**Remote-controlled building block excavator on four tilting track pods**

**Who and why**
- Builders from 14 up, who want a large kit that works as a machine once it is built.
- 10,000 kits a year.

**What it does**
- Drives and steers at 0.1 m/s or more; climbs a 10° board.
- Its pods tilt to raise the body at least 60 mm within 20 s, and to pitch it at least 10°.
- The upper body turns without end.
- The arm moves 100 g in the bucket through its whole range, and reaches at least 500 mm from the slew axis. The teeth reach the floor at every body height.
- Doesn't tip on a level floor with that load at full reach over the side.
- Arm and pods hold their pose with the power off.
- A motion held against its stop, or jammed, does no damage.
- Everything stops when the levers are released or the radio link fails.

**Limits**
- On display: within 850 x 320 x 520 mm. Mass: under 4.5 kg.
- 7.4 V supply, 15 W average draw, 18 minutes' mixed play on a charge. Charges from USB.
- Batteries can't be reached without a tool.
- Dry rooms only.

**Must fit**
- Our 2.4 GHz handset, or a phone.
- Our block system: 8 mm hole pitch; 4.9 mm pin holes with 6.2 x 0.8 mm counterbores; beams 7.4 x 7.8 mm; cross axles 4.75 mm across with 1.84 mm ribs; studs 4.9 x 1.7 mm; gears of module 1.

**Our shop**
- We mould building blocks. Our mould inserts take pieces up to 210 x 75 mm in plan.
- One small bench puts sub-units together. The buyer builds the rest by hand, without tools.

**Design reasoning**

I start with the loads. I budget 3.8 kg for the machine, 0.8 kg of it in boom, stick and bucket. With 100 g in the bucket and the arm stretched out, 0.9 kg acts at no more than 0.4 m from the slew axis. That is 3.5 N m on the slew bearing. About the boom's foot I count 0.5 kg at 0.18 m, 0.2 kg at 0.39 m and 0.2 kg at 0.51 m, which makes 2.7 N m.

**Pushing the joints instead of twisting them**

The system's way to turn a joint is a gear on a cross axle. A 4.75 mm axle with 1.84 mm ribs has a torsion constant of about 16 mm⁴, so 2.7 N m gives 2,700 x 1.84 / 16 = 310 MPa. No plastic axle takes that. I therefore push each heavy joint on a lever with a screw actuator. A 4 mm screw with 1.5 mm lead loses about 70% of its work in thread and flange, so no load can turn it back. That holds the pose without power and without brakes.

Seven actuators share one construction in two lengths: four short ones for the pods, one short for the bucket, and a long one each for boom and stick. The screw is cold-headed steel with a 7 mm flange. The nut is acetal, threaded over 8 mm, and pushes a 6 mm stainless tube that passes over the screw. A longer nut shortens the stroke where a joint needs less: the tilt nut's sleeve cuts 42 mm to 27.5 mm. The bevel gear on each screw is also its clutch. A spring ring presses its split hub on the round shank, which slips at 0.06 N m, or 76 N of thrust.

**Standing on the pods' outer ends**

A motor for each pod's tilt and another for its track would make eight motors in the undercarriage alone. I tilt the pods in pairs and drive the tracks by sides, which takes four. The sprocket's axle lies on the tilt axis, so the drive stays in the chassis and tilting doesn't change the track's length. Motors in the pods would also need leads across the tilt joints.

The idler is 136 mm from the tilt axis, and the pods swing from flat to 35° down. That is 136 x sin 35° = 78 mm, less the 4 mm by which flat pods already stand higher on their rollers: the body rises 74 mm. With one pair down and the other flat, the body pitches by 13°.

With the loaded arm straight ahead, the centre of mass lies up to 92 mm forward. The front pair then carries about 29 N at 136 mm, which is 4.0 N m. One actuator slips at 76 N x 41.6 mm = 3.2 N m with the pods flat, so each pair gets two, driven by one motor through a cross shaft. A motor rated at 40% of stall gives 2.7 N m there. Before friction on the floor is counted, the worst lift takes about 59% of stall and lasts some 14 s; at rated load it takes 10 s.

Each pod hangs outside its swing arm. Its sprocket axle alone would bend under half the machine's weight: 18.6 N x 36 mm / 7.5 mm³ = 89 MPa. A bent plate five holes wide carries that moment into a cross member of two ladder frames instead.

One motor a side drives both sprockets at 5:1. At rated load the tracks run at 0.12 m/s and pull 17 N together. If one sprocket jams, a stalled motor could send 0.63 N m into its axle, about 73 MPa in torsion. Ratchet clutches slip at 0.28 N m and keep it near 32 MPa.

**A ring that turns without end**

No lead may cross the slew axis, so there are two receiver boxes, each with a battery and a board for four motors. The lower serves tracks and tilts, the upper slew and arm.

The 3.5 N m on the bearing would pull with 170 N at the 21 mm edge of a small turntable. I estimate that a pin lets go at about 19 N, which is still to be tested, so I spread the moment over a ring. Four acetal rails at 73.5 mm radius bring the pull down to 48 N, which nine pins share at the central hub and ten at its base. The rails are 4.17 mm high in a 4.2 mm gap.

A whole ring of 170 mm, or half of one, is too wide for our mould inserts. Quarters fit, and one mould makes all eight; four of them make a ring of 140 inner teeth. On a 13° pitch the arm asks for 0.8 N m, and the rails for 48 N x 0.15 x 73.5 mm = 0.5 N m of friction. The slew clutch lets 1.4 N m through.

**The arm**

The boom's knee is rigid, braced by beams and a pair of knee plates; a moving knee would need a ninth motor and a fifth socket in the upper box. The extra-large motor gives the boom's actuator 56 N at rated load. Its lever is shortest, 65 mm, with the boom down: 3.6 N m against 2.7.

The stick's lever is 53 mm in the display pose but only 19 mm with the stick right out. There the load asks for 0.52 N m / 0.019 m = 27 N of the 30 N that its motor is rated to give. A longer heel would help, but would stand higher over the boom. The thin margin rests on estimated masses, so it stays open until stick and bucket are weighed; if they are heavier, the heel must grow after all. The bucket's worst lever, 14 mm, still gives 0.33 N m against about 0.15.

**Pieces and moulds**

Beams, frames and panels are ABS, drafted 0.6°; only the two beams that hold the boom actuator's eye are glass-filled PBT. Pin holes along the pull taper both ways from a waist, and side cores form the crossing ones. Wide plates are cored between their holes. Pins and track links are acetal, because they snap together and must spring back. Axles are glass-filled PBT for stiffness. The 12-tooth spur gears and the sprockets are PA6, the larger spur gears and the bevel gears acetal. The cab is smoked polycarbonate, built up from bricks on studs.

Motors, batteries, connectors, washers, spring rings and the boxes' screws are bought. There are six large motors, one medium and one extra-large.

**Leads, building and service**

The leads of stick and bucket run under the boom's panels, with a loop behind its foot for the pivots. Clips under the deck keep leads off the slew gears.

Our bench makes up the actuators, whose caps are welded on after greasing, and the boxes, whose lids take two screws. The buyer builds the chassis from its right inner wall across to the left one, then outward, adds gears and actuators, slides each pod over its axle and closes the tracks. Ring, upper body, arm, panels and cab follow. Four release pins hold each box. The lower one drops out; the upper one lifts out once the deck is off.

**Check against the brief**

- Size: met, 740 x 287 x 462 mm in the display pose.
- Mass: 3.8 kg by estimate, to be weighed.
- Speed: met straight ahead, 0.12 m/s at rated load. Steering makes the tracks skid sideways, and is to be tested.
- 10° board: to be tested. It takes 6.5 N of the 17 N, but hard acetal shoes may slip on a smooth board. If they do, rubber pads that stand out past the shoes' 3 mm ribs must go into their holes.
- Body: 74 mm of lift and 13° of pitch are met. The time is to be tested: the pods' tips slide 25 mm inward as they go down, and front and rear tracks turn alike, so they can't both roll there. That friction adds to the 14 s. With the pods flat, the chassis clears the floor by only 11 mm.
- Endless slew: met on a level floor. At 13° of pitch only about 0.1 N m is left below the clutch's limit, so that is to be tested; if it ratchets, its spider needs thicker arms.
- Reach: met, about 570 mm. With the pods fully down, the boom's foot is 230 mm up and the teeth can go 270 mm below it.
- 100 g through the whole range: not shown yet. On the estimated masses the boom has a quarter in hand and the bucket half, but the stick under a tenth.
- Tipping: met. The centre of mass moves at most 92 mm sideways, and the tracks reach 138 mm.
- Holding the pose: met for arm and pods. Only gear friction holds slew and tracks.
- Jams: not met yet. Clutches protect tracks, slew and boom; those of the tilts slip only about 5% below their motor's stall. The bucket's motor stalls at 58 N, before its clutch slips, and the stick's stalls at about the slipping thrust. Each box has one 4 A fuse, which can't tell that one motor has stalled. So each motor's bridge must also report its own current, and the board must cut off a motor that draws over 75% of its stall current for 1 s, until its lever is released. That isn't in the model yet: its DRV8837 bridges have no current output, and need a sense resistor each or another type in their place. Before friction on the floor is counted, the worst lift takes about 59% of stall, and the tilts' clutches slip at about 95%, so the limit lies between them. Whether it still does with that friction, a low battery and warm motors is to be tested, and so is heating with the lever held.
- Stopping: to be tested with the boards' software. A motor is to run only while its lever is held, and each box is to stop when the commands or the other box fall silent.
- Running time: to be tested. Each pack holds 0.55 Ah x 7.4 V = 4.1 Wh, so 18 minutes at 15 W works if neither box averages over 13.5 W. Whether mixed play keeps to 15 W is to be measured. Long driving alone could empty the lower one early.
- Charging: to be tested with a USB lead that has the charger in its plug, which is still to be chosen. Each box has its own jack. The lower one faces down, and is reached with the body raised on its pods or the machine lifted by hand.
- Battery access: met, behind the screwed lids.
- Dry rooms: met; motors and boxes go without seals.
- Handset and phone: to be tested with the boards' radio.
- Block system and insert size: met. Holes, beams, axles, studs and gears have the brief's sizes. The longest moulded piece is 184 mm, of 210, and the widest 64 mm, of 75.
- 10,000 kits a year: not shown. Moulding and bench time for each kit must be worked out, and makers found for lead screws, rods and boards.

design.py (build123d, millimetres) builds the pieces and their assembly, and ends with product, the parts list, where each made piece names the folder of its shop programs. Its other words: bodies: what moves as one, the first standing still; joins: how the copies of a body hold; joints: a tree, each at 0 in the pose drawn; stops: copies that meet at the end of a range; loops: pins that close a linkage; couples: gears, screws, belts and cables; cables: drawn only; order: each copy with the way it comes from, and how far; show: about six seconds of the product at work; yearly: how many are made in a year; spec: the ratings, loads, sizes and flows of such a product; drives: what moves each axis; tools: tool points with their payload. Part 1 of 3:

FILE: design.py
"""Remote-controlled excavator on four tilting track pods, built from moulded pin-and-beam blocks.

x runs toward the tail, y toward the machine's right; the slew axis is x = y = 0.
First come the sizes and the blocks, then the way in which blocks go together, the building steps, and the product.
"""

import math
from dataclasses import dataclass, field
from functools import cache
from itertools import combinations

from build123d import *


# The block system's standard faces: beams, pin holes, pins, cross axles and studs. A block maker's moulds hold them to 0.02.
PITCH = 8
GAP = 0.1  # a block's face stands this far inside its cell
BEAM_W, BEAM_T = 7.4, 7.8
HOLE_D, WAIST_D, SINK_D, LAND = 4.9, 4.83, 6.2, 6.2  # a pin hole: its land lies between two counterbores
PIN_D, PIN_BORE, LIP_D, RIDGE_D, COLLAR_D = 4.75, 3.2, 5.5, 5.15, 6.0
SLIT, SLIT_L, WINDOW = 1.6, 6.4, (1.2, 12.8)  # a pin's ends are slit, and a long one has a window under its ridge
AXLE_D, AXLE_RIB, CROSS_D, CROSS_RIB = 4.75, 1.84, 4.71, 1.82  # an axle is tight in the waist of a cross hole only, so that a thumb pushes it through
STUD_D, STUD_H, SOCKET_D, PLATE_H, BRICK_H = 4.9, 1.7, 4.89, 3.2, 9.6
PEG_L, GUARD_R, GUARD_UP = 5.5, 11.3, 6.2
LAMP_D, LAMP_NECK = 7.4, 5
STOP_D, STOP_T = 6, 0.8  # the head of a stop axle
WALL, SKIN = 1.8, 1.1
FAIRING_CELLS, FAIRING_CUT = 7, (18, 32)
DRAFT = 0.6
SLOPE = math.tan(math.radians(DRAFT))

# Gears
MODULE, PRESSURE, ADDENDUM, DEDENDUM, BACKLASH, FACE_W = 1, 25, 0.9, 1.2, 0.2, 6.8
BEVEL_TEETH, BEVEL_R, BEVEL_FRONT, BEVEL_DISC, BEVEL_BACK = 12, 6.7, 4.2, 7.0, 7.9  # from the cone's apex
CLUTCH_TEETH, CLUTCH_FLOOR, CLUTCH_T = 36, -1.8, 5.2
NOTCHES, NOTCH_R, SPRING_R, NOSE_R, NOSE_AT = 24, (13.8, 14.7), 12, 1.2, 75
SPIDERS = {"track": ("White", 2, 0.28), "slew": ("Red", 1.6, 0.145)}  # colour, thickness of the arms, and the N m at which it ratchets
RING_TEETH, RING_R, RING_GAP, RING_SKIRT = 140, 85, 4, 1.6
RING_HOLES = ((80, 8), (72, 32), (64, 48), (48, 64), (32, 72), (8, 80))
RAIL_R, RAIL_W, RAIL_ARC = 73.5, 3, 80  # the rings' faces are plain here, between teeth and holes
RAIL_PEGS = [(RING_HOLES[1][0], side * RING_HOLES[1][1]) for side in (-1, 1)]
HUB_D, HUB_FLANGE_D, HUB_H, HUB_SEAT_D = 34, 39, 15, 42

# Tracks
LINK_PITCH, LINK_W, LINKS = 13, 38, 35
KNUCKLE_R, BAR_R, HOOK_R = 2.3, 1.15, 1.27
SHOE_Z, SHOE_T, GROUSER_Z, GROUSER_X = 1.7, 1.5, 6.2, 11
SPROCKET_TEETH = 14
SPROCKET_R = LINK_PITCH / 2 / math.sin(math.pi / SPROCKET_TEETH)
CHORD_R = SPROCKET_R * math.cos(math.pi / SPROCKET_TEETH)  # to the middle of a link that lies on the sprocket
SPROCKET_TOOTH = ((-1.5, 4.3), (0.5, 3.9), (1.35, 2))  # height over that link's hinges, and half width
IDLER_R = CHORD_R + SHOE_Z - 0.03
ROLLER_R, PULLEY_R = 10, 15
POD_L, POD_Y = 136, 120
ROLLERS, PULLEYS = ((32, -24), (64, -24), (96, -24)), ((48, 24), (80, 24))

# Screw actuators, measured from the pivot of the bracket
SHORT, LONG = 76, 104  # to the barrel's end
BARREL_D, BARREL_BORE, BARREL_START = 15, 11.4, 12
ROD_D, ROD_END_D, ROD_WALL, ROD_CHAMFER = 6, 5.6, 0.8, 0.3
SCREW_D, SCREW_LEAD, FLANGE_D, FLANGE_T = 4, 1.5, 7, 1.2
WASHER_BORE, WASHER_D, WASHER_T = 4.3, 9, 0.8  # ISO 7089 M4, under the flange
FLANGE_Z = BARREL_START + WASHER_T + GAP
JOURNAL_D, JOURNAL_END, COLLET_D, COLLET_SLIT = 7.7, 8.9, 6.2, 1  # the hub of the screw's gear
BAND_W, BAND_T, BAND_FREE = 2.6, 0.7, 5.95  # the spring ring round it, which pulls with 32 N
SCREW_SLIP = 0.06  # N m, at a friction of 0.15
NUT_START, NUT_L, NUT_D, CAP_L = 16, 13, 8.8, 5
NUT_ENDS = {"plain": (0, 0), "tilt": (0, 14.5), "bucket": (7, 0)}  # how far a nut is lengthened below and above, to end the stroke with its joint's range
EYE_L, EYE_GAP, ROD_SEAT = 9.5, 0.5, 5
LUG_HOLES = ((16, 9), (24, 9))

# Motors: width, height, length, hole spacing, grams, free rpm and stall N m at 7.4 V
MOTORS = {"M": (24, 24, 48, 16, 31, 310, 0.09), "L": (31, 24, 56, 16, 42, 320, 0.15), "XL": (40, 40, 48, 32, 69, 180, 0.33)}

# Receiver box
BOX_L, BOX_W, BOX_FLOOR, BOX_SPLIT, BOX_TOP = 55.8, 55.8, 3.2, 25.5, 27.5
BOARD_L, BOARD_W, BOARD_T, BOARD_Z = 50, 50, 1.6, 17.5
BOX_SCREWS = ((-11.5, -21.7), (11, 21.7))
CELL, CELL_PLAY, CELL_Z = (30.5, 34, 16.5), 1.2, -1  # the pack, with its circuit and wrap, and the floor of its well
BATTERY_PORT = (-21.8, -6.6)  # the mouth of its socket, under the board
PORTS, PORT_OUT = (-20, -12, -4, 4), 2  # motor sockets along the +x edge, and how far they stand over it
SWITCH_Y, CHARGE_Y = 11, -18  # on the -x edge
SOCKETS, PLUG_NOSES, PLUG_GRIP = {"PH": (7.6, 5.9, 4.8), "XH": (11.5, 7.4, 6.1)}, {"PH": (5, 4.7, 3.6), "XH": (5.5, 5.7, 4.1)}, 2  # JST, two ways
LEAD_D = 1.4

# Cab
CAB_STUDS, CAB_COURSES, CAB_BASE_H, CANOPY_H, CAB_WALL = (10, 8), 5, 18, 35, 1.3
CAB_AT, CAB_FRONT, ROOF_AT = (-36, -76), -37.6, (-6.5, 3)
BUMPER_CELLS, BUMPER_Y, BUMPER_PEGS = 7, 3.5, (-16, 16)

# Axes, and the pose as drawn
TILT_X, TILT = 40, 30
BODY_Z = 68  # the upper body's floor above the tilt axes
BOOM_FOOT, BOOM_LIFT, KNEE_BEND = (-24, 48), 50.5, 43
LOWER_LEG, UPPER_LEG, KNEE_CELLS = 184, 200, (9, 15)
STICK_L, STICK_DROP = 168, 59
BUCKET_CURL = 27
ARM_BEND, ARM_CELLS, ARM_WIDE = 20, (6, 4), 5  # of the plates that end the pods' swing arms
SLANT = math.degrees(math.atan2(3, 4))  # the system's 3-4-5 triangle

X, Y, Z = Vector(1, 0, 0), Vector(0, 1, 0), Vector(0, 0, 1)
BASE, BEHIND = (Align.CENTER, Align.CENTER, Align.MIN), (Align.MAX, Align.CENTER, Align.CENTER)


# ---------------------------------------------------------------- standard features

def row(count):
    """The middles of so many cells, about 0."""
    return [(i - (count - 1) / 2) * PITCH for i in range(count)]


def on_circle(radius, degrees, start=(0, 0)):
    return (start[0] + radius * math.cos(math.radians(degrees)), start[1] + radius * math.sin(math.radians(degrees)))


@cache
def turned(*profile):
    """The solid that an outline of (radius, z) sweeps about z."""
    with BuildPart() as solid:
        with BuildSketch(Plane.XZ):
            Polygon(*profile, align=None)
        revolve(axis=Axis.Z)
    return solid.part


def pin_hole(top=4.1):
    """A pin hole along the mould's pull, drafted both ways from its waist; its upper counterbore runs up to top."""
    r, sink, land = HOLE_D / 2, SINK_D / 2, LAND / 2
    return turned((0, -4.1), (sink + 0.02, -4.1), (sink, -land), (r, -land), (WAIST_D / 2, 0), (r, land), (sink, land), (sink + 0.01 + SLOPE * (top - land), top), (0, top))


def side_hole(through=False):
    """A pin hole that a side core forms, entered from +z. Unless it is through, the pin's lip catches behind the wall."""
    r, sink, land = HOLE_D / 2, SINK_D / 2, LAND / 2
    far = ((0, -4.1), (sink, -4.1), (sink, -land), (r, -land)) if through else ((0, -land - 0.2), (r, -land - 0.2))
    return turned(*far, (r, land), (sink, land), (sink, 4.1), (0, 4.1))


def places(holes, upright):
    return [Plane(at, z_dir=axis).location for at, axis in holes if (axis == Z) == upright]


@cache
def cross_hole(length=PITCH):
    """Drafted both ways from its waist at z = 0."""
    r, half = CROSS_D / 2, length / 2
    with BuildPart() as hole:
        for angle in (0, 90):
            with BuildSketch(Plane.XY.offset(-half)):
                Rectangle(CROSS_D + 1, CROSS_RIB + SLOPE * length, rotation=angle)
            extrude(amount=half, taper=DRAFT)
        mirror(about=Plane.XY)
        add(turned((0, -half), (r + SLOPE * half, -half), (r, 0), (r + SLOPE * half, half), (0, half)), rotation=(0, 0, 45), mode=Mode.INTERSECT)
    return hole.part


def stud():
    r = STUD_D / 2
    return turned((0, 0), (r, 0), (r, STUD_H - 0.3), (r - 0.3, STUD_H), (0, STUD_H))


def socket(depth):
    r = SOCKET_D / 2
    return turned((0, 0), (r, 0), (r - SLOPE * depth, depth), (0, depth))


def peg(over=0.05):
    """A hollow peg below z = 0, so much thicker than the waist of a pin hole."""
    r = (WAIST_D + over) / 2
    return turned((1.2, 0), (r + 4 * SLOPE, 0), (r - SLOPE, 0.5 - PEG_L), (r - 0.3, -PEG_L), (1.3, -PEG_L))


# ---------------------------------------------------------------- beams, frames and panels

def beam_holes(count, keyed=False):
    return [(Vector(x, 0, 0), Z) for x in row(count)[:count - keyed]]


def make_beam(count, keyed=False):
    """A keyed beam ends in a cross hole, which grips the axle of a joint."""
    with BuildPart() as beam:
        with BuildSketch():
            SlotCenterToCenter((count - 1) * PITCH, BEAM_W)
        extrude(amount=BEAM_T / 2, both=True, taper=DRAFT)
        with Locations(*places(beam_holes(count, keyed), True)):
            add(pin_hole(), mode=Mode.SUBTRACT)
        if keyed:
            with Locations((row(count)[-1], 0)):
                add(cross_hole(), mode=Mode.SUBTRACT)
    return beam.part


def cross_beam_holes(count):
    return [(Vector(x, 0, 0), Y if i % 2 else Z) for i, x in enumerate(row(count))]


def make_cross_beam(count):
    """A beam whose holes cross by turns."""
    holes = cross_beam_holes(count)
    with BuildPart() as beam:
        with BuildSketch():
            RectangleRounded(count * PITCH - 0.4, BEAM_T, 3.6 if count % 2 else 0.5)
        extrude(amount=BEAM_T / 2, both=True, taper=DRAFT)
        with Locations(*places(holes, True)):
            add(pin_hole(), mode=Mode.SUBTRACT)
        with Locations(*places(holes, False)):
            add(side_hole(True), mode=Mode.SUBTRACT)
    return beam.part


def bent_beam_holes(first, second, bend, keyed, wide=BEAM_W):
    return [(Vector(-i * PITCH, 0, 0), Z) for i in range(first)] + [(Vector(on_circle(i * PITCH, bend)), Z) for i in range(1, second - keyed)]


def make_bent_beam(first, second, bend, keyed, wide=BEAM_W):
    """The first leg comes along x to the origin, where the second turns off toward +y."""
    with BuildPart() as beam:
        with BuildSketch():
            for count, angle in ((first, 180), (second, bend)):
                with Locations(on_circle((count - 1) * PITCH / 2, angle)):
                    SlotCenterToCenter((count - 1) * PITCH, wide, rotation=angle)
        extrude(amount=BEAM_T / 2, both=True, taper=DRAFT)
        with Locations(*places(bent_beam_holes(first, second, bend, keyed), True)):
            add(pin_hole(), mode=Mode.SUBTRACT)
        if keyed:
            with Locations(on_circle((second - 1) * PITCH, bend)):
                add(cross_hole(), mode=Mode.SUBTRACT)
    return beam.part


def knee_plate_holes():
    legs = [(Vector(on_circle(1, angle)), count) for angle, count in zip((180, KNEE_BEND), KNEE_CELLS)]
    spots = [along * i * PITCH + Z.cross(along) * y for along, count in legs for i in range(1, count) for y in row(3)]
    return [(at, Z) for at in (Vector(), Vector(on_circle(PITCH, KNEE_BEND - 90)), *spots)]


def make_knee_plate():
    """A bent beam three holes wide; a pair of them carries the boom's knee"""
    wide = 2 * PITCH + BEAM_W
    with BuildPart() as plate:
        with BuildSketch():
            for count, angle in zip(KNEE_CELLS, (180, KNEE_BEND)):
                Rectangle((count - 1) * PITCH + BEAM_W / 2, wide, rotation=angle, align=(Align.MIN, Align.CENTER))
            Circle(wide / 2)
        extrude(amount=BEAM_T / 2, both=True, taper=DRAFT)
        with Locations(*places(knee_plate_holes(), True)):
            add(pin_hole(), mode=Mode.SUBTRACT)
        with BuildSketch():  # cored between the holes
            for count, angle in zip(KNEE_CELLS, (180, KNEE_BEND)):
                with Locations(Rot(0, 0, angle) * Pos((count - 1) * PITCH / 2, 0)):
                    with GridLocations(PITCH, PITCH, count - 1, 2):
                        Rectangle(2.5, 2.5, rotation=45)
            with Locations((-1, -PITCH)):
                Rectangle(2.5, 2.5, rotation=45)
        extrude(amount=PITCH / 2, both=True, taper=-DRAFT, mode=Mode.SUBTRACT)
    return plate.part


def arm_plate_holes():
    legs = [(Vector(on_circle(1, angle)), count) for angle, count in zip((180, ARM_BEND), ARM_CELLS)]
    return [(Vector(), Z)] + [(along * i * PITCH + Z.cross(along) * y, Z) for along, count in legs for i in range(1, count) for y in row(ARM_WIDE)]


def make_arm_plate():
    """A bent beam five holes wide. It leads a pod's rolling moment into the cross member, past the sprocket's axle"""
    wide = (ARM_WIDE - 1) * PITCH + BEAM_T
    with BuildPart() as plate:
        with BuildSketch() as outline:
            for count, angle in zip(ARM_CELLS, (180, ARM_BEND)):
                Rectangle((count - 1) * PITCH + BEAM_T / 2, wide, rotation=angle, align=(Align.MIN, Align.CENTER))
            Circle(wide / 2)
            fillet([v for v in outline.vertices() if Vector(v).length > 0.75 * wide], 3.6)
        extrude(amount=BEAM_T / 2, both=True, taper=DRAFT)
        with Locations(*places(arm_plate_holes(), True)):
            add(pin_hole(), mode=Mode.SUBTRACT)
        with BuildSketch():  # cored between the holes, and along the bend
            for count, angle in zip(ARM_CELLS, (180, ARM_BEND)):
                with Locations(Rot(0, 0, angle) * Pos(count * PITCH / 2, 0)):
                    with GridLocations(PITCH, PITCH, count - 2, ARM_WIDE - 1):
                        Rectangle(2.5, 2.5, rotation=45)
            Polygon((-2.8, -5), (-5.6, -17.2), (5.6, -17.2), (2.8, -5), rotation=ARM_BEND / 2, align=None)
            Polygon((2.2, 4.8), (0.8, 14), (-0.8, 14), (-2.2, 4.8), rotation=ARM_BEND / 2, align=None)
        extrude(amount=PITCH / 2, both=True, taper=-DRAFT, mode=Mode.SUBTRACT)
    return plate.part


def star_beam_holes():
    return [(Vector(), Z)] + [(Vector(on_circle(PITCH, a)), Z) for a in (0, 90, 180, 270)]


def make_star_beam():
    with BuildPart() as star:
        with BuildSketch():
            SlotCenterToCenter(2 * PITCH, BEAM_W)
            SlotCenterToCenter(2 * PITCH, BEAM_W, rotation=90)
        extrude(amount=BEAM_T / 2, both=True, taper=DRAFT)
        with Locations(*places(star_beam_holes(), True)):
            add(pin_hole(), mode=Mode.SUBTRACT)
    return star.part


def frame_holes(long, wide, bays=1):
    holes = []
    for i, x in enumerate(row(long)):
        for j, y in enumerate(row(wide)):
            side = Y * math.copysign(1, y) if j in (0, wide - 1) else X * math.copysign(1, x) if i in (0, long - 1) else None
            if side is not None:
                holes.append((Vector(x, y, 0), side if (i + j) % 2 else Z))
            elif i % ((long - 1) // bays) == 0:
                holes.append((Vector(x, y, 0), Z))
    return holes


def make_frame(long, wide, bays=1):
    """An open frame whose holes cross by turns; with several bays it is a ladder."""
    holes, bay = frame_holes(long, wide, bays), (long - 1) * PITCH / bays
    with BuildPart() as frame:
        with BuildSketch():
            RectangleRounded(long * PITCH - 2 * GAP, wide * PITCH - 2 * GAP, BEAM_W / 2)
        extrude(amount=BEAM_T / 2, both=True, taper=DRAFT)
        with BuildSketch():
            with GridLocations(bay, 0, bays, 1):
                Rectangle(bay - LAND, (wide - 1) * PITCH - LAND)
            with Locations(*[at for at, axis in holes if axis == Z]):
                Rectangle(BEAM_T, BEAM_T, mode=Mode.SUBTRACT)
        extrude(amount=PITCH / 2, both=True, taper=-DRAFT, mode=Mode.SUBTRACT)
        with Locations(*places(holes, True)):
            add(pin_hole(), mode=Mode.SUBTRACT)
        with Locations(*places(holes, False)):
            add(side_hole(), mode=Mode.SUBTRACT)
    return frame.part


def hole_plate_holes(long, wide):
    return [(Vector(x, y, 0), Z) for x in row(long) for y in row(wide)]


def make_hole_plate(long, wide):
    with BuildPart() as plate:
        with BuildSketch():
            RectangleRounded(long * PITCH - 2 * GAP, wide * PITCH - 2 * GAP, BEAM_W / 2)
        extrude(amount=BEAM_T / 2, both=True, taper=DRAFT)
        with GridLocations(PITCH, PITCH, long, wide):
            add(pin_hole(), mode=Mode.SUBTRACT)
        with BuildSketch(Plane.XY.offset(PITCH / 2), Plane.XY.reverse().offset(PITCH / 2)):  # cored between the holes
            with GridLocations(PITCH, PITCH, long - 1, wide - 1):
                Rectangle(2.6, 2.6, rotation=45)
        extrude(amount=-PITCH / 2, taper=DRAFT, mode=Mode.SUBTRACT)
    return plate.part


def flat_panel_holes(long, wide, smooth=False):
    xs, ys = row(long), row(wide)
    faces = [] if smooth else [(x, y) for x in (xs[1], xs[-2]) for y in (ys[0], ys[-1])]
    sides = [(Vector(x, s * ys[-1], 0), Y * s) for x in xs[1:-1] for s in (-1, 1) if (x, s * ys[-1]) not in faces]
    return [(Vector(*at), Z) for at in faces] + sides + [(Vector(s * xs[-1], y, 0), X * s) for y in ys[1:-1] for s in (-1, 1)]


def flat_panel_cores(long, wide):
    """The blind holes in a panel's corners."""
    return [(Vector(s * row(long)[-1], t * row(wide)[-1], 0), X * s) for s in (-1, 1) for t in (-1, 1)]


def make_flat_panel(long, wide, smooth=False):
    """A skin at +z over a rim of pin holes. A smooth one has no holes or lines in its face."""
    holes = flat_panel_holes(long, wide, smooth) + flat_panel_cores(long, wide)
    faces = [at for at, axis in holes if axis == Z]
    with BuildPart() as panel:
        with BuildSketch():
            RectangleRounded(long * PITCH - 2 * GAP, wide * PITCH - 2 * GAP, 0.4)
        extrude(amount=BEAM_T / 2, both=True, taper=DRAFT)
        with BuildSketch(Plane.XY.offset(-BEAM_T / 2)):
            Rectangle((long - 1) * PITCH - LAND + 0.14, (wide - 1) * PITCH - LAND + 0.14)
            for at in faces:
                with Locations(at + X * math.copysign(1, at.X)):
                    Rectangle(PITCH + 2, PITCH, mode=Mode.SUBTRACT)
        extrude(amount=BEAM_T - SKIN, taper=DRAFT, mode=Mode.SUBTRACT)
        with Locations(*places(holes, False)):
            add(side_hole(), mode=Mode.SUBTRACT)
        if faces:
            with Locations(*faces):
                add(pin_hole(), mode=Mode.SUBTRACT)
            with BuildSketch(Plane.YZ):  # the lines along the rim
                with Locations(*[(s * (row(wide)[-1] - 2.2), BEAM_T / 2) for s in (-1, 1)]):
                    Rectangle(0.5, 0.5, rotation=45)
            extrude(amount=(long - 4) * PITCH / 2, both=True, mode=Mode.SUBTRACT)
    return panel.part


def fairing_holes(wide, hand):
    xs, ys = row(FAIRING_CELLS), row(wide)
    return [(Vector(hand * xs[-2], ys[0], 0), Z)] + [(Vector(x, ys[-1], 0), Y) for x in xs[1:-1]] + [(Vector(hand * xs[-1], y, 0), X * hand) for y in ys[1:-1]]


def fairing_cores(wide, hand):
    """Its pin holes, and the blind holes in its corners."""
    x, y = hand * row(FAIRING_CELLS)[-1], row(wide)[-1]
    return fairing_holes(wide, hand) + [(Vector(x, y, 0), Y), (Vector(-x, y, 0), Y), (Vector(x, -y, 0), X * hand)]


def make_fairing(wide, hand):
    """A flat panel with pin holes along its top and its tall end; the far lower corner is cut away."""
    end, edge, rim = FAIRING_CELLS * PITCH / 2 - GAP, wide * PITCH / 2 - GAP, (PITCH + LAND) / 2 - GAP - 0.07
    outside = [(end, -edge), (end, edge), (-end, edge), (-end, FAIRING_CUT[1] - edge), (FAIRING_CUT[0] - end, -edge)]
    inside = [(x + dx, y + dy) for (x, y), (dx, dy) in zip(outside, ((-rim, WALL), (-rim, -rim), (WALL, -rim), (WALL, 0.6), (0.9, WALL)))]
    boss = fairing_holes(wide, hand)[0][0]
    with BuildPart() as fairing:
        with BuildSketch():
            Polygon(*[(hand * x, y) for x, y in outside][::hand], align=None)
        extrude(amount=BEAM_T / 2, both=True, taper=DRAFT)
        with BuildSketch(Plane.XY.offset(-BEAM_T / 2)):
            Polygon(*[(hand * x, y) for x, y in inside][::hand], align=None)
            with Locations(boss + X * hand):
                Rectangle(PITCH + 2, PITCH, mode=Mode.SUBTRACT)
        extrude(amount=BEAM_T - SKIN, taper=DRAFT, mode=Mode.SUBTRACT)
        with Locations(boss):
            add(pin_hole(), mode=Mode.SUBTRACT)
        with Locations(*places(fairing_cores(wide, hand), False)):
            add(side_hole(), mode=Mode.SUBTRACT)
    return fairing.part


@cache
def shoulder(inset):
    """The curve of all curved panels, 3 cells high in y and 2 deep in z, as a long bar; inset gives its inner face."""
    top, out = BEAM_T / 2 - inset, 1.5 * PITCH - GAP - inset
    with BuildPart() as bar:
        with BuildSketch(Plane.YZ) as section:
            Polygon((-22, -5), (top, -5), (top - 0.3, 2.5 - 0.4 * inset), (-7 - 0.4 * inset, out), (-22, out), align=None)
            fillet([v for v in section.vertices() if v.X > -20 and v.Y > 0], 11 - inset)
        extrude(amount=8 * PITCH, both=True)
    return bar.part


@cache
def shoulder_step():
    """The two cells under a curved panel that stay free for other blocks."""
    with BuildPart() as bar:
        with BuildSketch(Plane.YZ):
            Polygon((-60, -5), (-3.55, -5), (-4.05, 4.1), (-60, 4.1), align=None)
        extrude(amount=10 * PITCH, both=True)
    return bar.part


@cache
def taper_step(count, hand, taper):
    """Ends the top wall of a tapered panel before it runs out to an edge."""
    start = (2 - count / 2 + (count - 2) * 7.5 / (taper + 2)) * PITCH
    with BuildPart() as bar:
        with BuildSketch(Plane.XZ):
            Polygon(*[(hand * x, z) for x, z in ((start - 0.5, -5), (60, -5), (60, 4.1), (start, 4.1))][::hand], align=None)
        extrude(amount=60, both=True)
    return bar.part


def curved_panel_holes(count, hand=0, taper=0):
    xs = row(count)
    return [(Vector(x, 0, 0), Z) for x in ([] if count == 1 else [hand * xs[1]] if hand else sorted({xs[1], xs[-2]}))]


def curved_panel_pegs(count, hand=0):
    """A panel with less than two holes has a peg under its first cell, so that it can't swing"""
    return [X * (hand or 1) * row(count)[0]] if len(curved_panel_holes(count, hand)) < 2 else []


def make_curved_panel(count, hand=0, taper=0):
    """A rounded shoulder. A handed one has one hole, and its far end may taper; the shortest has none."""
    end, low, high, way = count * PITCH / 2 - GAP, GAP - 2.5 * PITCH, 6, hand or 1
    corner = [(end, BEAM_T / 2 - taper), (2 * PITCH - end, high)] if taper else [(end, high)]
    outline = [(way * x, y) for x, y in [(-end, low), (end, low), *corner, (-end, high)]][::way]
    spots, pegs = [at for at, axis in curved_panel_holes(count, hand)], curved_panel_pegs(count, hand)
    with BuildPart() as hollow:
        with BuildSketch(Plane.XY.offset(-PITCH / 2)):
            Polygon(*outline, align=None)
            offset(amount=-WALL, kind=Kind.INTERSECTION)
            with Locations(*[(at.X, 1.9) for at in spots + pegs]):
                Rectangle(8.6, 12, mode=Mode.SUBTRACT)
        extrude(amount=2 * PITCH, taper=DRAFT)
        add(shoulder(WALL), mode=Mode.INTERSECT)
    with BuildPart() as panel:
        with BuildSketch(Plane.XY.offset(-BEAM_T / 2)):
            Polygon(*outline, align=None)
        extrude(amount=2 * PITCH, taper=DRAFT)
        add(shoulder(0), mode=Mode.INTERSECT)
        add(shoulder_step(), mode=Mode.SUBTRACT)
        if taper:
            add(taper_step(count, hand, taper), mode=Mode.SUBTRACT)
        add(hollow.part, mode=Mode.SUBTRACT)
        if spots:
            with Locations(*spots):
                add(pin_hole(12), mode=Mode.SUBTRACT)
        for at in pegs:
            with Locations(at - Z * BEAM_T / 2):
                add(peg(-0.02) if spots else peg())  # beside a pin, it only locates
                Cone(1.2, 1.05, 7, align=BASE, mode=Mode.SUBTRACT)
    return panel.part


def wing_beam_holes():
    return [(Vector(0, y, 0), Z) for y in (-PITCH, PITCH)]


def make_wing_beam():
    """Closes an end of the black side strip."""
    with BuildPart() as wing:
        with BuildSketch():
            SlotCenterToCenter(2 * PITCH, BEAM_W, rotation=90)
        extrude(amount=BEAM_T / 2, both=True, taper=DRAFT)
        with BuildSketch():
            Polygon((2, -11), (10, -11), (17, 11), (2, 11), align=None)
        extrude(amount=WALL / 2, both=True, taper=2)
        with Locations(*places(wing_beam_holes(), True)):
            add(pin_hole(), mode=Mode.SUBTRACT)
        with BuildSketch(Plane.XY.offset(PITCH / 2), Plane.XY.reverse().offset(PITCH / 2)):
            RectangleRounded(4.6, 7, 1)
        extrude(amount=-2.8, taper=2, mode=Mode.SUBTRACT)
    return wing.part


def make_wedge_plate(hand):
    """Three studs and a wing; it covers a corner of a pod."""
    end, edge = 1.5 * PITCH - GAP, PITCH / 2 - GAP
    with BuildPart() as plate:
        with BuildSketch():
            Polygon(*[(hand * x, y) for x, y in ((-end, -edge), (end, -edge), (end, end), (-end, edge))][::hand], align=None)
        extrude(amount=2, taper=2)
        with Locations(*[(x, 0, 2) for x in row(3)]):
            add(stud())
        add(peg())
    return plate.part


def collar_holes():
    return [(Vector(0, y, 0), Z) for y in (-40, 40)]


def make_collar():
    """The raised arch on the deck behind the boom; its origin lies over the deck's first row."""
    half = [(22, 36), (4, 47), (-4, 47), (-4, 31), (5, 29), (10, 22)]
    with BuildPart() as collar:
        with BuildSketch(Plane.XY.offset(-BEAM_T / 2)) as outline:
            Polygon(*half, *[(x, -y) for x, y in reversed(half)], align=None)
        extrude(amount=9, taper=3)
        with BuildSketch(Plane.XY.offset(-BEAM_T / 2)):
            offset(outline.sketch_local, amount=-WALL, kind=Kind.INTERSECTION)
            with Locations((-2, 43), (-2, -43)):
                Rectangle(12.6, 14.6, mode=Mode.SUBTRACT)
        extrude(amount=9 - WALL, taper=1, mode=Mode.SUBTRACT)
        with Locations(*places(collar_holes(), True)):
            add(pin_hole(6), mode=Mode.SUBTRACT)
    return collar.part


@cache
def guard_arch(radius):
    """The round of a gear guard, as a long bar."""
    with BuildPart() as bar:
        with BuildSketch(Plane.YZ):
            with Locations((GUARD_UP, GAP - BEAM_T / 2)):
                Circle(radius)
                Rectangle(5 * PITCH, 2 * radius, align=(Align.MAX, Align.CENTER))
        extrude(amount=5 * PITCH, both=True)
    return bar.part


def make_gear_guard():
    """Half a hood over the gears on the boom's knee. It stands on its peg; the gears lie a cell along -x, with their middle at z = -BEAM_T / 2"""
    foot = GAP - BEAM_T / 2
    with BuildPart() as guard:
        with BuildSketch(Plane.XY.offset(foot)):
            with Locations((-PITCH, 4.5)):
                Rectangle(BEAM_W, 4 * PITCH)
            with Locations((-PITCH / 2, 0)):
                SlotCenterToCenter(PITCH - 1, BEAM_W + 0.6)
        extrude(amount=2 * PITCH, taper=DRAFT)
        add(guard_arch(GUARD_R + WALL), mode=Mode.INTERSECT)
        add(guard_arch(GUARD_R), mode=Mode.SUBTRACT)
        add(turned((1.2, 0), (3.15, 0), (3.3, foot + GUARD_R), (1.1, foot + GUARD_R)))
        add(peg())
    return guard.part


def clip_mouth():
    """The eye of a lead clip, and the narrower way into it."""
    with BuildPart() as mouth:
        with BuildSketch(Plane.YZ):
            with Locations((0, PITCH - BEAM_T / 2)):
                Circle(LEAD_D / 2 + 0.3)
                Polygon((-0.5, 0), (0.5, 0), (0.5, 1.4), (1, 2.6), (-1, 2.6), (-0.5, 1.4), align=None)
        extrude(amount=PITCH / 2, both=True)
    return mouth.part


def make_lead_clip():
    with BuildPart() as clip:
        add(turned((0, 0), (3.6, 0), (3.5, 1.5), (0, 1.5)))
        with BuildSketch():
            Rectangle(2.6, 5)
        extrude(amount=6.5, taper=1)
        add(clip_mouth(), mode=Mode.SUBTRACT)
        add(peg())
    return clip.part


def make_lamp():
    """A round side light. Its stem is tight in the hollow of a pin."""
    stem = PIN_BORE / 2
    with BuildPart() as lamp:
        add(turned((0, -4), (stem - 0.3, -4), (stem - 0.04, -3.7), (stem + 0.03, 0), (2.93, 0), (3, LAMP_NECK), (LAMP_D / 2, LAMP_NECK), (LAMP_D / 2 - 0.1, 5.8), (3, 6.2), (1.6, 6.2), (1.5, 1.5), (0, 1.5)))
    return lamp.part


def make_tooth():
    with BuildPart() as tooth:
        with BuildSketch(Plane.XZ):
            with BuildLine():
                Polyline((1, 15.5), (0.5, 16), (0, 16), (0, 0), (3.6, 0))
                ThreePointArc((3.6, 0), (2.8, 8), (1, 15.5))
            make_face()
        revolve(axis=Axis.Z)
        add(peg())
        Cone(1.2, 0.8, 10, align=BASE, mode=Mode.SUBTRACT)
    return tooth.part


# ---------------------------------------------------------------- pins, axles, gears

def pin_tip(z, way):
    """The outline of a pin's lip, for an end that reaches the cell's face at z: it goes in over 40 degrees, and lets go over 55."""
    return [(PIN_D / 2, z - way * 0.9), (LIP_D / 2, z - way * 0.64), (PIN_D / 2 - 0.05, z - way * GAP)][::way]


def pin_bore(low, high):
    """The hollow of a pin, drafted toward both ends."""
    r = PIN_BORE / 2
    return turned((0, low), (r, low), (r - SLOPE * high, 0), (r, high), (0, high))


def pin_ends(cells, knob):
    """Where a pin's slit ends are; a long pin's upper slit lies across its window."""
    return [Pos(0, 0, (cells - 1) * PITCH) * Rot(0, 0, 90 * (cells - 2))] + [Pos(0, 0, -PITCH)] * (not knob)


def make_pin(cells=2, knob=False):
    """A snap pin with its collar at z = 0: one cell lies below it, the others above. A release pin has a knob for its lower cell."""
    top, r, collar = (cells - 1) * PITCH, PIN_D / 2, COLLAR_D / 2
    ridge = [(r, 7.1), (RIDGE_D / 2, 7.35), (r, 8)] if cells == 3 else []
    below = [(3.6, GAP - PITCH), (3.6, -6.5), (collar, -6)] if knob else [*pin_tip(-PITCH, -1), (r, -0.8), (collar, -0.8)]
    with BuildPart() as relief:  # the slit, and the lip's corners, which would not pass the hole
        with BuildSketch():
            Circle(COLLAR_D)
            SlotOverall(LIP_D + 0.1, PIN_D, mode=Mode.SUBTRACT)
        extrude(amount=1, both=True)
        Box(SLIT, PITCH, 2 * SLIT_L)
    with BuildPart() as pin:
        add(turned((0, GAP - PITCH), *below, (collar, 0.8), (r, 0.8), *ridge, *pin_tip(top, 1), (0, top - GAP)))
        add(pin_bore(-PITCH, top), mode=Mode.SUBTRACT)
        with Locations(*pin_ends(cells, knob)):
            add(relief.part, mode=Mode.SUBTRACT)
        if ridge:
            with Locations((0, 0, WINDOW[0])):
                Box(SLIT / 2, PITCH, WINDOW[1] - WINDOW[0], align=BASE, mode=Mode.SUBTRACT)
    return pin.part


def spacer_holes():
    return [(Vector(0, 0, z), Z) for z in (-PITCH, PITCH)]


def make_spacer():
    """A bar three cells long with a pin hole in each end; the pins' lips catch in its windows."""
    with BuildPart() as spacer:
        with BuildSketch(Plane.XZ):
            RectangleRounded(BEAM_T, 3 * PITCH - 2 * GAP, 0.4)
        extrude(amount=BEAM_T / 2, both=True, taper=DRAFT)
        with Locations(Pos(0, 0, PITCH), Pos(0, 0, -PITCH) * Rot(180, 0, 0)):
            add(side_hole(), mode=Mode.SUBTRACT)
        with BuildSketch(Plane.XZ):
            with GridLocations(0, 5.8, 1, 2):
                Rectangle(5.55, 4)
        extrude(amount=PITCH / 2, both=True, taper=-DRAFT, mode=Mode.SUBTRACT)
    return spacer.part


def make_axle(cells, stop=False):
    """A stop axle ends in a flat head at +z."""
    length = cells * PITCH - 0.4
    with BuildPart() as axle:
        Cylinder(AXLE_D / 2, length)
        chamfer(axle.edges().filter_by(GeomType.CIRCLE), 0.5)
        with BuildSketch():
            Rectangle(AXLE_D + 1, AXLE_RIB)
            Rectangle(AXLE_RIB, AXLE_D + 1)
        extrude(amount=cells * PITCH / 2, both=True, mode=Mode.INTERSECT)
        if stop:
            with Locations((0, 0, length / 2 - STOP_T)):
                Cylinder(STOP_D / 2, STOP_T, align=BASE)
    return axle.part


def make_bush(length):
    half = length / 2 - GAP
    with BuildPart() as bush:
        with BuildSketch():
            Circle(3.5)
        extrude(amount=half, both=True, taper=1)
        add(cross_hole(), mode=Mode.SUBTRACT)
    return bush.part


def dish(hub, rim, web, face):
    """The recess that leaves a wheel its hub, web and rim, on the side of +z."""
    lean = 0.03 * (face - web)
    return turned((hub + lean, web), (rim - lean, web), (rim, face), (hub, face))


BOTH_FACES = (Rot(0, 0, 0), Rot(180, 0, 0))


def flank(teeth):
    """(radius, half angle) of an involute tooth at its root, at the start of its flank, on the pitch circle and at its tip."""
    pitch = MODULE * teeth / 2
    base, root = pitch * math.cos(math.radians(PRESSURE)), pitch - DEDENDUM

    def involute(r):
        angle = math.acos(min(base / r, 1))
        return math.tan(angle) - angle

    half = (math.pi * MODULE / 2 - BACKLASH / 2) / (2 * pitch) + involute(pitch)
    return [(r, math.degrees(half - involute(r))) for r in (root, pitch - 0.5, pitch, pitch + 0.45, pitch + ADDENDUM)]


def tooth_outline(teeth, angle=0):
    side = flank(teeth)
    return [on_circle(r, angle - a) for r, a in side] + [on_circle(r, angle + a) for r, a in reversed(side)]


@cache
def toothed_disc(teeth):
    with BuildPart() as disc:
        with BuildSketch():
            with BuildLine():
                for i in range(teeth):
                    p = tooth_outline(teeth, 360 * i / teeth)
                    Line(p[0], p[1])
                    ThreePointArc(p[1], p[2], p[4])
                    Line(p[4], p[5])
                    ThreePointArc(p[5], p[7], p[8])
                    Polyline(p[8], p[9], tooth_outline(teeth, 360 * (i + 1) / teeth)[0])
            make_face()
        extrude(amount=FACE_W / 2, both=True)
        with BuildSketch():
            Circle(3.75)
        extrude(amount=BEAM_T / 2, both=True, taper=1)
    return disc.part


def make_gear(teeth):
    rim = MODULE * teeth / 2 - DEDENDUM - WALL
    with BuildPart() as gear:
        add(toothed_disc(teeth))
        if teeth > 12:
            with Locations(*BOTH_FACES):
                add(dish(3.8, rim, 1.1, 3.5), mode=Mode.SUBTRACT)
        add(cross_hole(), mode=Mode.SUBTRACT)
    return gear.part


def make_clutch_gear():
    """Runs free on its axle, and drives the spider in its notched hollow"""
    with BuildPart() as gear:
        add(toothed_disc(CLUTCH_TEETH))
        with BuildSketch(Plane.XY.offset(PITCH / 2)):
            Polygon(*[on_circle(NOTCH_R[1 - i % 2] + SLOPE * (PITCH / 2 - CLUTCH_FLOOR), 180 * i / NOTCHES) for i in range(2 * NOTCHES)], align=None)
        extrude(amount=CLUTCH_FLOOR - PITCH / 2, taper=DRAFT, mode=Mode.SUBTRACT)
        Cylinder(HOLE_D / 2, PITCH, mode=Mode.SUBTRACT)
    return gear.part


def make_clutch_spider(job):
    """Four greased noses on springy arms ride out of the gear's notches when the drive is jammed. Two arms lead and two trail, so it slips alike both ways"""
    seat, arm = NOTCH_R[1] - NOSE_R - 0.15, SPIDERS[job][1]
    with BuildPart() as spider:
        with BuildSketch():
            Circle(SPRING_R + arm / 2)
            Circle(SPRING_R - arm / 2, mode=Mode.SUBTRACT)
            Rectangle(2 * on_circle(SPRING_R, NOSE_AT)[0], 3 * SPRING_R, mode=Mode.SUBTRACT)
            Rectangle(2 * SPRING_R, 3)
            Circle(4)
            for angle in (NOSE_AT, -NOSE_AT):
                with PolarLocations(seat - 0.5, 2, angle):
                    SlotCenterToCenter(1, 2 * NOSE_R)
        extrude(amount=CLUTCH_T / 2, both=True)
        add(cross_hole(), mode=Mode.SUBTRACT)
    return spider.part


def make_bevel_gear(collet=False):
    """Its apex is the origin. The one on an actuator's screw is its slip clutch too: a spring ring presses the jaws of its hub on the round shank."""
    radius, root2 = MODULE * BEVEL_TEETH / 2, math.sqrt(2)
    root = (radius - DEDENDUM / root2) / (radius + DEDENDUM / root2)
    section = [(x - radius * root2, y) for x, y in tooth_outline(BEVEL_TEETH * root2)]
    section = [(-1.6, section[0][1] - 0.05), *section[1:-1], (-1.6, section[-1][1] + 0.05)]
    with BuildPart() as tooth:
        for size in (0.55, 1.5):
            with BuildSketch(Plane((radius * size, 0, radius * size), x_dir=(1, 0, -1), z_dir=(1, 0, 1))):
                Polygon(*[(x * size, y * size) for x, y in section], align=None)
        loft(ruled=True)
    with BuildPart() as gear:
        add(turned((0, BEVEL_FRONT - 1), (root * (BEVEL_FRONT - 1), BEVEL_FRONT - 1), (root * BEVEL_DISC, BEVEL_DISC), (BEVEL_R + 1, BEVEL_DISC), (BEVEL_R + 1, 12), (0, 12)))
        with PolarLocations(0, BEVEL_TEETH):
            add(tooth.part)
        add(turned((0, BEVEL_FRONT), (BEVEL_R - 0.05, BEVEL_FRONT), (BEVEL_R, BEVEL_BACK), (0, BEVEL_BACK)), mode=Mode.INTERSECT)
        if collet:
            r, jaw, end = SCREW_D / 2, COLLET_D / 2, BARREL_START - GAP
            add(turned((0, BEVEL_BACK), (JOURNAL_D / 2, BEVEL_BACK), (JOURNAL_D / 2, JOURNAL_END), (jaw, JOURNAL_END), (jaw, end - 0.3), (jaw - 0.3, end), (0, end)))
            add(turned((0, BEVEL_FRONT), (r + 0.08, BEVEL_FRONT), (r + 0.03, JOURNAL_END), (r - 0.01, JOURNAL_END), (r - 0.01, end - 0.3), (r + 0.25, end), (0, end)), mode=Mode.SUBTRACT)
            with BuildSketch(Plane.XY.offset(JOURNAL_END)):
                Rectangle(PITCH, COLLET_SLIT)
                Rectangle(COLLET_SLIT, PITCH)
            extrude(amount=end - JOURNAL_END, mode=Mode.SUBTRACT)
        else:
            with Locations((0, 0, (BEVEL_DISC + BEVEL_BACK) / 2)):
                add(cross_hole(), mode=Mode.SUBTRACT)
    return gear.part


# ---------------------------------------------------------------- slew ring

def ring_quarter_holes():
    return [(Vector(*at), Z) for at in RING_HOLES]


def make_ring_quarter():
    """A quarter of the ring, with inner teeth, and a skirt on the side toward the other ring."""
    pitch, step = MODULE * RING_TEETH / 2, 360 / RING_TEETH
    side = [(pitch + h, math.pi * MODULE / 4 - BACKLASH / 2 + h * math.tan(math.radians(PRESSURE))) for h in (1.25, -0.8)]
    half, root, top = BEAM_T / 2, pitch + 1.1, BEAM_T / 2 + RING_SKIRT
    with BuildPart() as ring:
        with BuildSketch():
            with Locations((GAP / 2, GAP / 2)):
                Rectangle(RING_R + 1, RING_R + 1, align=Align.MIN)
        extrude(amount=PITCH, both=True, taper=DRAFT)
        add(turned((root + 0.05, -half), (RING_R - 0.05, -half), (RING_R, 0), (RING_R - 0.07, top), (RING_R - 1.25, top), (RING_R - 1.35, half), (root + 0.05, half), (root, 0)), mode=Mode.INTERSECT)
        with BuildSketch():
            with PolarLocations(0, RING_TEETH // 4, step / 2, 90):
                Polygon(*side, *[(x, -y) for x, y in reversed(side)], align=None)
        extrude(amount=3.4, both=True, taper=DRAFT)
        with Locations(*RING_HOLES):
            add(pin_hole(), mode=Mode.SUBTRACT)
        with BuildSketch(Plane.XY.offset(-BEAM_T / 2)):  # cored from the back
            Circle(RING_R - 2)
            Circle(root + 1.6, mode=Mode.SUBTRACT)
            with Locations((WALL, WALL)):
                Rectangle(RING_R, RING_R, align=Align.MIN, mode=Mode.INTERSECT)
            with Locations(*RING_HOLES):
                Circle(4.7, mode=Mode.SUBTRACT)
        extrude(amount=BEAM_T - 2.4, taper=1, mode=Mode.SUBTRACT)
    return ring.part


def make_glide_rail():
    """Bridges a joint of the lower ring, and carries the plain face of the upper one"""
    with BuildPart() as rail:
        with BuildSketch():
            with BuildLine(mode=Mode.PRIVATE):
                arc = CenterArc((0, 0), RAIL_R, -RAIL_ARC / 2, RAIL_ARC)
            SlotArc(arc, RAIL_W)
        extrude(amount=RING_GAP + 2 * GAP - 0.03, taper=1)
        chamfer(rail.edges().group_by(Axis.Z)[-1], 0.4)
        with BuildSketch():
            for at in map(Vector, RAIL_PEGS):
                with Locations(at - at.normalized()):
                    Circle(4.4)
        extrude(amount=WALL, taper=1)
        with Locations(*RAIL_PEGS):
            add(peg(-0.2))  # the play takes up the scatter of its shrinkage
    return rail.part


def core_hole():
    """A blind hole that thins the plastic between pin holes."""
    return turned((0, -2), (1.3, -2), (1.4, 4), (0, 4))


def turntable_base_holes():
    return [(Vector(x, y, 0), Z) for x in (-24, 24) for y in row(5)]


def make_turntable_base():
    with BuildPart() as base:
        with BuildSketch():
            with GridLocations(6 * PITCH, 0, 2, 1):
                SlotCenterToCenter(4 * PITCH, BEAM_W + 1, rotation=90)
        extrude(amount=BEAM_T / 2, both=True, taper=DRAFT)
        with BuildSketch():
            Circle(HUB_SEAT_D / 2)
            Rectangle(6 * PITCH, 22)
        extrude(amount=BEAM_T / 2, both=True, taper=DRAFT)
        with BuildSketch():
            Rectangle(5.3 * PITCH, 4.4 * PITCH)
        extrude(amount=1.5, both=True, taper=2)
        r = HUB_D / 2 + 0.1
        add(turned((0, -4), (r + 0.5, -4), (r + 0.04, -3.4), (r, 0), (r + 0.05, 4), (0, 4)), mode=Mode.SUBTRACT)
        with Locations(*places(turntable_base_holes(), True)):
            add(pin_hole(), mode=Mode.SUBTRACT)
        with Locations(*GridLocations(5 * PITCH, PITCH, 2, 2), *GridLocations(4.6 * PITCH, 2 * PITCH, 2, 2)):
            add(core_hole(), mode=Mode.SUBTRACT)
    return base.part


def turntable_hub_holes():
    return hole_plate_holes(3, 3)


def make_turntable_hub():
    """Its flange runs under the base and holds the upper body down. Nine pins share the pull when the arm tips the machine"""
    r, top, neck, foot = HUB_D / 2, BEAM_T / 2, -PITCH - 0.05, PITCH / 2 - HUB_H
    with BuildPart() as hub:
        add(turned((0, top), (0, -top), (r - 2.2, -top), (r - 2.1, foot), (HUB_FLANGE_D / 2 - 0.1, foot), (HUB_FLANGE_D / 2, neck), (r, neck), (r - 0.12, top - 0.5), (r - 0.6, top)))
        with Locations(*places(turntable_hub_holes(), True)):
            add(pin_hole(), mode=Mode.SUBTRACT)
        with Locations(*[(x, y) for x in row(4) for y in row(4) if math.hypot(x, y) < r - WALL], *PolarLocations(r - 3.4, 4)):
            add(core_hole(), mode=Mode.SUBTRACT)
    return hub.part


# ---------------------------------------------------------------- tracks

def make_track_link():
    """The bar at the origin takes the hook of the next link; z points out of the loop."""
    hook, cheek = 1.8, 3.75
    with BuildPart() as link:
        with BuildSketch(Plane.XY.offset(SHOE_Z)):  # shoe
            with Locations((LINK_PITCH / 2, 0)):
                Rectangle(LINK_PITCH - 0.4, LINK_W)
            Rectangle(2 * KNUCKLE_R + 1, 2 * hook + 0.4, mode=Mode.SUBTRACT)
            with Locations((LINK_PITCH, 0)):
                Rectangle(2 * KNUCKLE_R + 1, 2 * cheek + 0.5, mode=Mode.SUBTRACT)
        extrude(amount=SHOE_T, taper=2)
        for side in (-1, 1):  # serrated grousers
            with BuildSketch(Plane.XY.offset(SHOE_Z + SHOE_T)):
                with Locations((GROUSER_X, side * 11.5)):
                    Rectangle(2.2, 14.4)
            extrude(amount=GROUSER_Z - SHOE_Z - SHOE_T, taper=9)
        with BuildSketch(Plane.YZ):
            with Locations(*[(side * (6.7 + 2.4 * i), GROUSER_Z) for side in (-1, 1) for i in range(5)]):
                Rectangle(1, 1, rotation=45)
        extrude(amount=LINK_PITCH, mode=Mode.SUBTRACT)
        for y in (cheek, -hook - 0.2):  # cheeks
            with BuildSketch(Plane.XZ.offset(-y)):
                Circle(KNUCKLE_R)
                Polygon((0, -1.2), (7, -1.2), (8, KNUCKLE_R - 0.1), (0, KNUCKLE_R - 0.1), align=None)
            extrude(amount=cheek - hook - 0.2)
        Cylinder(BAR_R, 2 * cheek - 1, rotation=(90, 0, 0))
        with BuildSketch(Plane.XZ):  # hook
            Polygon((7.4, KNUCKLE_R - 0.1), (11.2, 0.6), (LINK_PITCH, 0), (LINK_PITCH, KNUCKLE_R - 0.1), align=None)
            with Locations((LINK_PITCH, 0)):
                Circle(KNUCKLE_R)
        extrude(amount=hook, both=True)
        add(hook_mouth(hook), mode=Mode.SUBTRACT)
        with Locations(*[(5.6, y, SHOE_Z) for y in (-PITCH, PITCH)]):
            Cone(HOLE_D / 2, HOLE_D / 2 + 0.05, SHOE_T, align=BASE, mode=Mode.SUBTRACT)
    return link.part


def hook_mouth(half):
    """The seat of a link's hook, and the narrower way into it."""
    with BuildPart() as mouth:
        with BuildSketch(Plane.XZ):
            with Locations((LINK_PITCH, 0)):
                Circle(HOOK_R)
                Polygon((-0.85, 0), (-0.85, -1.3), (-1.2, -2.6), (1.2, -2.6), (0.85, -1.3), (0.85, 0), align=None)
        extrude(amount=half, both=True)
    return mouth.part


def make_sprocket():
    """Its pockets take the links' knuckles, and its teeth reach between their cheeks up to the shoes"""
    half, seat = 1.5 * PITCH - GAP, KNUCKLE_R + 0.2
    with BuildPart() as sprocket:
        with BuildSketch():
            Circle(CHORD_R - 0.5)
            with PolarLocations(CHORD_R, SPROCKET_TEETH, 180 / SPROCKET_TEETH):
                Polygon(*[(x, -y) for x, y in SPROCKET_TOOTH], *reversed(SPROCKET_TOOTH), align=None)
            with PolarLocations(SPROCKET_R, SPROCKET_TEETH):
                Circle(seat, mode=Mode.SUBTRACT)
        extrude(amount=1.7, both=True)
        add(turned((0, -half), (3.7, -half), (4, 0), (3.7, half), (0, half)))
        add(cross_hole(3 * PITCH), mode=Mode.SUBTRACT)
        with PolarLocations(15, 6):
            Cylinder(5, PITCH, mode=Mode.SUBTRACT)
    return sprocket.part


def make_wheel(radius):
    """A roller or an idler: hub, web and a smooth rim. They go in pairs, with the links' knuckles between them."""
    half = PITCH / 2 - GAP
    with BuildPart() as wheel:
        with BuildSketch():
            Circle(radius)
        extrude(amount=half - 0.3, both=True, taper=DRAFT)
        with Locations(*BOTH_FACES):
            add(dish(3, radius - WALL, 1, half), mode=Mode.SUBTRACT)
        add(turned((0, -half), (3.6, -half), (3.6 + 0.02 * half, 0), (3.6, half), (0, half)))
        add(cross_hole(), mode=Mode.SUBTRACT)
        if radius == PULLEY_R:
            with PolarLocations(radius / 2 + 1, 6):
                add(turned((0, -2), (radius / 6 + 0.1, -2), (radius / 6, 0), (radius / 6 + 0.1, 2), (0, 2)), mode=Mode.SUBTRACT)
    return wheel.part


# ---------------------------------------------------------------- screw actuators: along z from the pivot, which is y

def lug_places(y=0):
    return [Pos(x, y, z) * Rot(90, 0, 0) for z, x in LUG_HOLES]


@cache
def fork_gap():
    """The room between a bracket's arms, drafted both ways from its web."""
    web, half = (PITCH + BARREL_START) / 2, PITCH - 0.08
    side = [(half + SLOPE * abs(z), web + z) for z in (-40, 0, 40)]
    with BuildPart() as gap:
        with BuildSketch(Plane.YZ.offset(-PITCH)):
            Polygon(*side, *[(-y, z) for y, z in reversed(side)], align=None)
        extrude(amount=3 * PITCH)
    return gap.part

def make_actuator_bracket():
    """A fork that swings on the cross shaft; its web carries the screw, and its ears take the barrel's lug."""
    corners = [(-3.8, -3.8), (3.8, -3.8), (3.8, 4), (12.8, 12), (12.8, 27.8), (4, 27.8), (-6, 13), (-6, 7), (-3.8, 4)]
    with BuildPart() as bracket:
        with BuildSketch(Plane.XZ.offset(PITCH - 0.2)) as arm:
            Polygon(*corners, align=None)
            fillet([v for v in arm.vertices() if not 0 < v.Y < 20], 3.6)
        extrude(amount=PITCH / 2 + GAP, taper=1)
        with BuildSketch(Plane.XZ.offset(1.5 * PITCH - GAP)):  # two pockets leave a rim and a rib
            Polygon((-4.3, 7.6), (-2.2, 4.8), (-0.2, 4.8), (4.4, 18), (4.4, 25), (-4.3, 12.4), align=None)
            Polygon((1.4, 4.8), (2.6, 4.8), (9.6, 11.2), (4.3, 13), align=None)
        extrude(amount=-1.2, taper=3, mode=Mode.SUBTRACT)
        mirror(about=Plane.XZ)
        add(fork_gap(), mode=Mode.SUBTRACT)
        with BuildSketch(Plane.XY.offset((PITCH + BARREL_START) / 2)):
            Rectangle(11.9, 2 * PITCH + 1)
        extrude(amount=(BARREL_START - PITCH) / 2, both=True, taper=1)
        Cylinder(JOURNAL_D / 2 + 0.1, 2 * BARREL_START, mode=Mode.SUBTRACT)
        for side in (-90, 90):
            with Locations(Rot(side, 0, 0)):
                add(turned((0, PITCH - 1), (HOLE_D / 2, PITCH - 1), (HOLE_D / 2 + 0.06, 1.5 * PITCH), (0, 1.5 * PITCH)), mode=Mode.SUBTRACT)
        with Locations(*lug_places(GAP - PITCH), *lug_places(PITCH - GAP)):
            add(cross_hole(1.5 * PITCH), mode=Mode.SUBTRACT)
    return bracket.part


def barrel_bore(end):
    """The drafted room inside a barrel."""
    return turned((0, NUT_START), (BARREL_BORE / 2 - SLOPE * (end - 1 - NUT_START), NUT_START), (BARREL_BORE / 2, end - 1), (0, end - 1))


def make_actuator_barrel(end):
    with BuildPart() as barrel:
        add(turned((0, BARREL_START), (BARREL_D / 2, BARREL_START), (BARREL_D / 2, end - 1), (0, end - 1)))
        with BuildSketch(Plane.XZ):
            with Locations((9, 20)):
                SlotCenterToCenter(PITCH, 7.6, rotation=90)
        extrude(amount=PITCH - GAP, both=True, taper=DRAFT)
        add(barrel_bore(end), mode=Mode.SUBTRACT)
        add(flange_seat(), mode=Mode.SUBTRACT)
        with Locations(*lug_places()):
            add(cross_hole(3 * PITCH), mode=Mode.SUBTRACT)
    return barrel.part


def flange_seat():
    floor = FLANGE_Z + FLANGE_T + GAP
    ledge = [(WASHER_D / 2 + 0.1, BARREL_START), (WASHER_D / 2 + 0.05, FLANGE_Z - GAP), (FLANGE_D / 2 + 0.3, FLANGE_Z - GAP)]
    return turned((0, BARREL_START), *ledge, (FLANGE_D / 2 + 0.25, floor), (SCREW_D / 2 + 0.15, floor), (SCREW_D / 2 + 0.1, NUT_START), (0, NUT_START))


def make_actuator_cap():
    """Closes the barrel, whose end is z = 0, and guides the rod."""
    bore, plug = ROD_D / 2 + 0.1, BARREL_BORE / 2 - 0.02
    with BuildPart() as cap:
        add(turned((bore + 0.05, -CAP_L), (plug - 0.4, -CAP_L), (plug - 0.04, 0.5 - CAP_L), (plug, -1), (BARREL_D / 2, -1), (BARREL_D / 2 - 0.3, 0), (bore + 0.05, 0), (bore, -1)))
    return cap.part


def make_actuator_screw(end):
    r, top = SCREW_D / 2, FLANGE_Z + FLANGE_T
    with BuildPart() as screw:
        add(turned((0, BEVEL_FRONT), (r - 0.4, BEVEL_FRONT), (r, BEVEL_FRONT + 0.4), (r, FLANGE_Z), (FLANGE_D / 2, FLANGE_Z), (FLANGE_D / 2, top), (r, top), (r, end - 8), (0, end - 8)))
    return screw.part


def make_thrust_washer():
    with BuildPart() as washer:
        Cylinder(WASHER_D / 2, WASHER_T, align=BASE)
        Hole(WASHER_BORE / 2)
    return washer.part


def make_clutch_ring():
    """Drawn as it sits, sprung open"""
    with BuildPart() as ring:
        with BuildSketch():
            Circle(COLLET_D / 2 + BAND_T - 0.02)
            Circle(COLLET_D / 2 - 0.02, mode=Mode.SUBTRACT)
            Rectangle(COLLET_D, COLLET_SLIT, align=(Align.MIN, Align.CENTER), mode=Mode.SUBTRACT)
        extrude(amount=BAND_W)
    return ring.part


def make_actuator_nut(kind, bore=SCREW_D):
    """Threaded for two diameters from z = 0, and pressed over the rod's knurled end above that. Its two ends stop the stroke"""
    (skirt, sleeve), r, seat, floor = NUT_ENDS[kind], NUT_D / 2, ROD_END_D / 2 - 0.04, NUT_L - ROD_SEAT
    top = NUT_L + sleeve
    below = [(SCREW_D / 2 + 0.3, 0), (SCREW_D / 2 + 0.3 + SLOPE * skirt, -skirt)] if skirt else []
    above = [(ROD_D / 2 + 0.15 + SLOPE * sleeve, top), (ROD_D / 2 + 0.15, NUT_L)] if sleeve else []
    with BuildPart() as nut:
        add(turned((bore / 2, 0), *below, (r - SLOPE * (floor + skirt), -skirt), (r, floor), (r - SLOPE * (top - floor), top), *above, (seat + 0.2, NUT_L), (seat, NUT_L - 0.3), (seat, floor), (bore / 2, floor)))
    return nut.part


def rod_length(end):
    return end + EYE_GAP + 2 * ROD_SEAT - NUT_START - NUT_L


def make_actuator_rod(end):
    """Both ends are turned down and knurled where nut and eye grip them."""
    with BuildPart() as rod:
        Cylinder(ROD_END_D / 2, rod_length(end), align=BASE)
        chamfer(rod.edges().filter_by(GeomType.CIRCLE), ROD_CHAMFER)
        with Locations((0, 0, ROD_SEAT)):
            Cylinder(ROD_D / 2, rod_length(end) - 2 * ROD_SEAT, align=BASE)
        Hole(ROD_D / 2 - ROD_WALL)
    return rod.part


def eye_socket():
    seat = ROD_END_D / 2 - 0.04
    return Rot(0, 90, 0) * turned((0, -EYE_L - 0.1), (seat + 0.3, -EYE_L - 0.1), (seat, 0.3 - EYE_L), (seat, ROD_SEAT - EYE_L), (0, ROD_SEAT - EYE_L))


def make_actuator_eye():
    """Its cross hole lies along z; the rod comes from -x."""
    with BuildPart() as eye:
        with BuildSketch() as outline:
            Polygon((-EYE_L, -4.4), (4, -4.4), (4, 4.4), (-EYE_L, 4.4), align=None)
            fillet(outline.vertices().group_by(Axis.X)[-1], 4)
        extrude(amount=BEAM_T / 2, both=True, taper=DRAFT)
        add(cross_hole(), mode=Mode.SUBTRACT)
        add(eye_socket(), mode=Mode.SUBTRACT)
    return eye.part


# ---------------------------------------------------------------- cab

def make_brick(count):
    with BuildPart() as brick:
        with BuildSketch():
            Rectangle(count * PITCH - 2 * GAP, PITCH - 2 * GAP)
            with GridLocations(PITCH, PITCH - 2 * GAP, count - 1, 2):  # a seam between the cells
                Rectangle(0.6, 0.6, rotation=45, mode=Mode.SUBTRACT)
        extrude(amount=BRICK_H, taper=DRAFT)
        with GridLocations(PITCH, 0, count, 1):
            add(socket(BRICK_H - 1.2), mode=Mode.SUBTRACT)
            with Locations((0, 0, BRICK_H)):
                add(stud())
    return brick.part


def make_windscreen():
    width = (CAB_STUDS[1] - 2) * PITCH - 2 * GAP
    with BuildPart() as screen:
        with BuildSketch():
            Rectangle(width, PITCH - 2 * GAP)
        extrude(amount=PLATE_H + 0.4, taper=DRAFT)
        with BuildSketch(Plane.XY.offset(PLATE_H)):
            with Locations((0, 2.5)):
                Rectangle(width - 0.2, 2.4)
        extrude(amount=CAB_COURSES * BRICK_H - PLATE_H - 0.2, taper=DRAFT)
        with GridLocations(PITCH, 0, CAB_STUDS[1] - 2, 1):
            add(socket(2), mode=Mode.SUBTRACT)
    return screen.part


def cab_base_holes():
    return [(Vector(-x - CAB_AT[0], -y - CAB_AT[1], 0), Z) for x, y in RING_HOLES[3:]]


SEAT_STUDS = [(x, y) for x in (-4, 12) for y in (-12, 12)]


def bumper_sockets():
    return [Plane((CAB_FRONT, BUMPER_Y + y, 0), z_dir=X) * socket(3) for y in BUMPER_PEGS]


def bumper_bore():
    r, half = HOLE_D / 2, BUMPER_CELLS * PITCH / 2
    return Rot(0, 90, 0) * turned((0, -half), (r, -half), (r - SLOPE * half, 0), (r, half), (0, half))
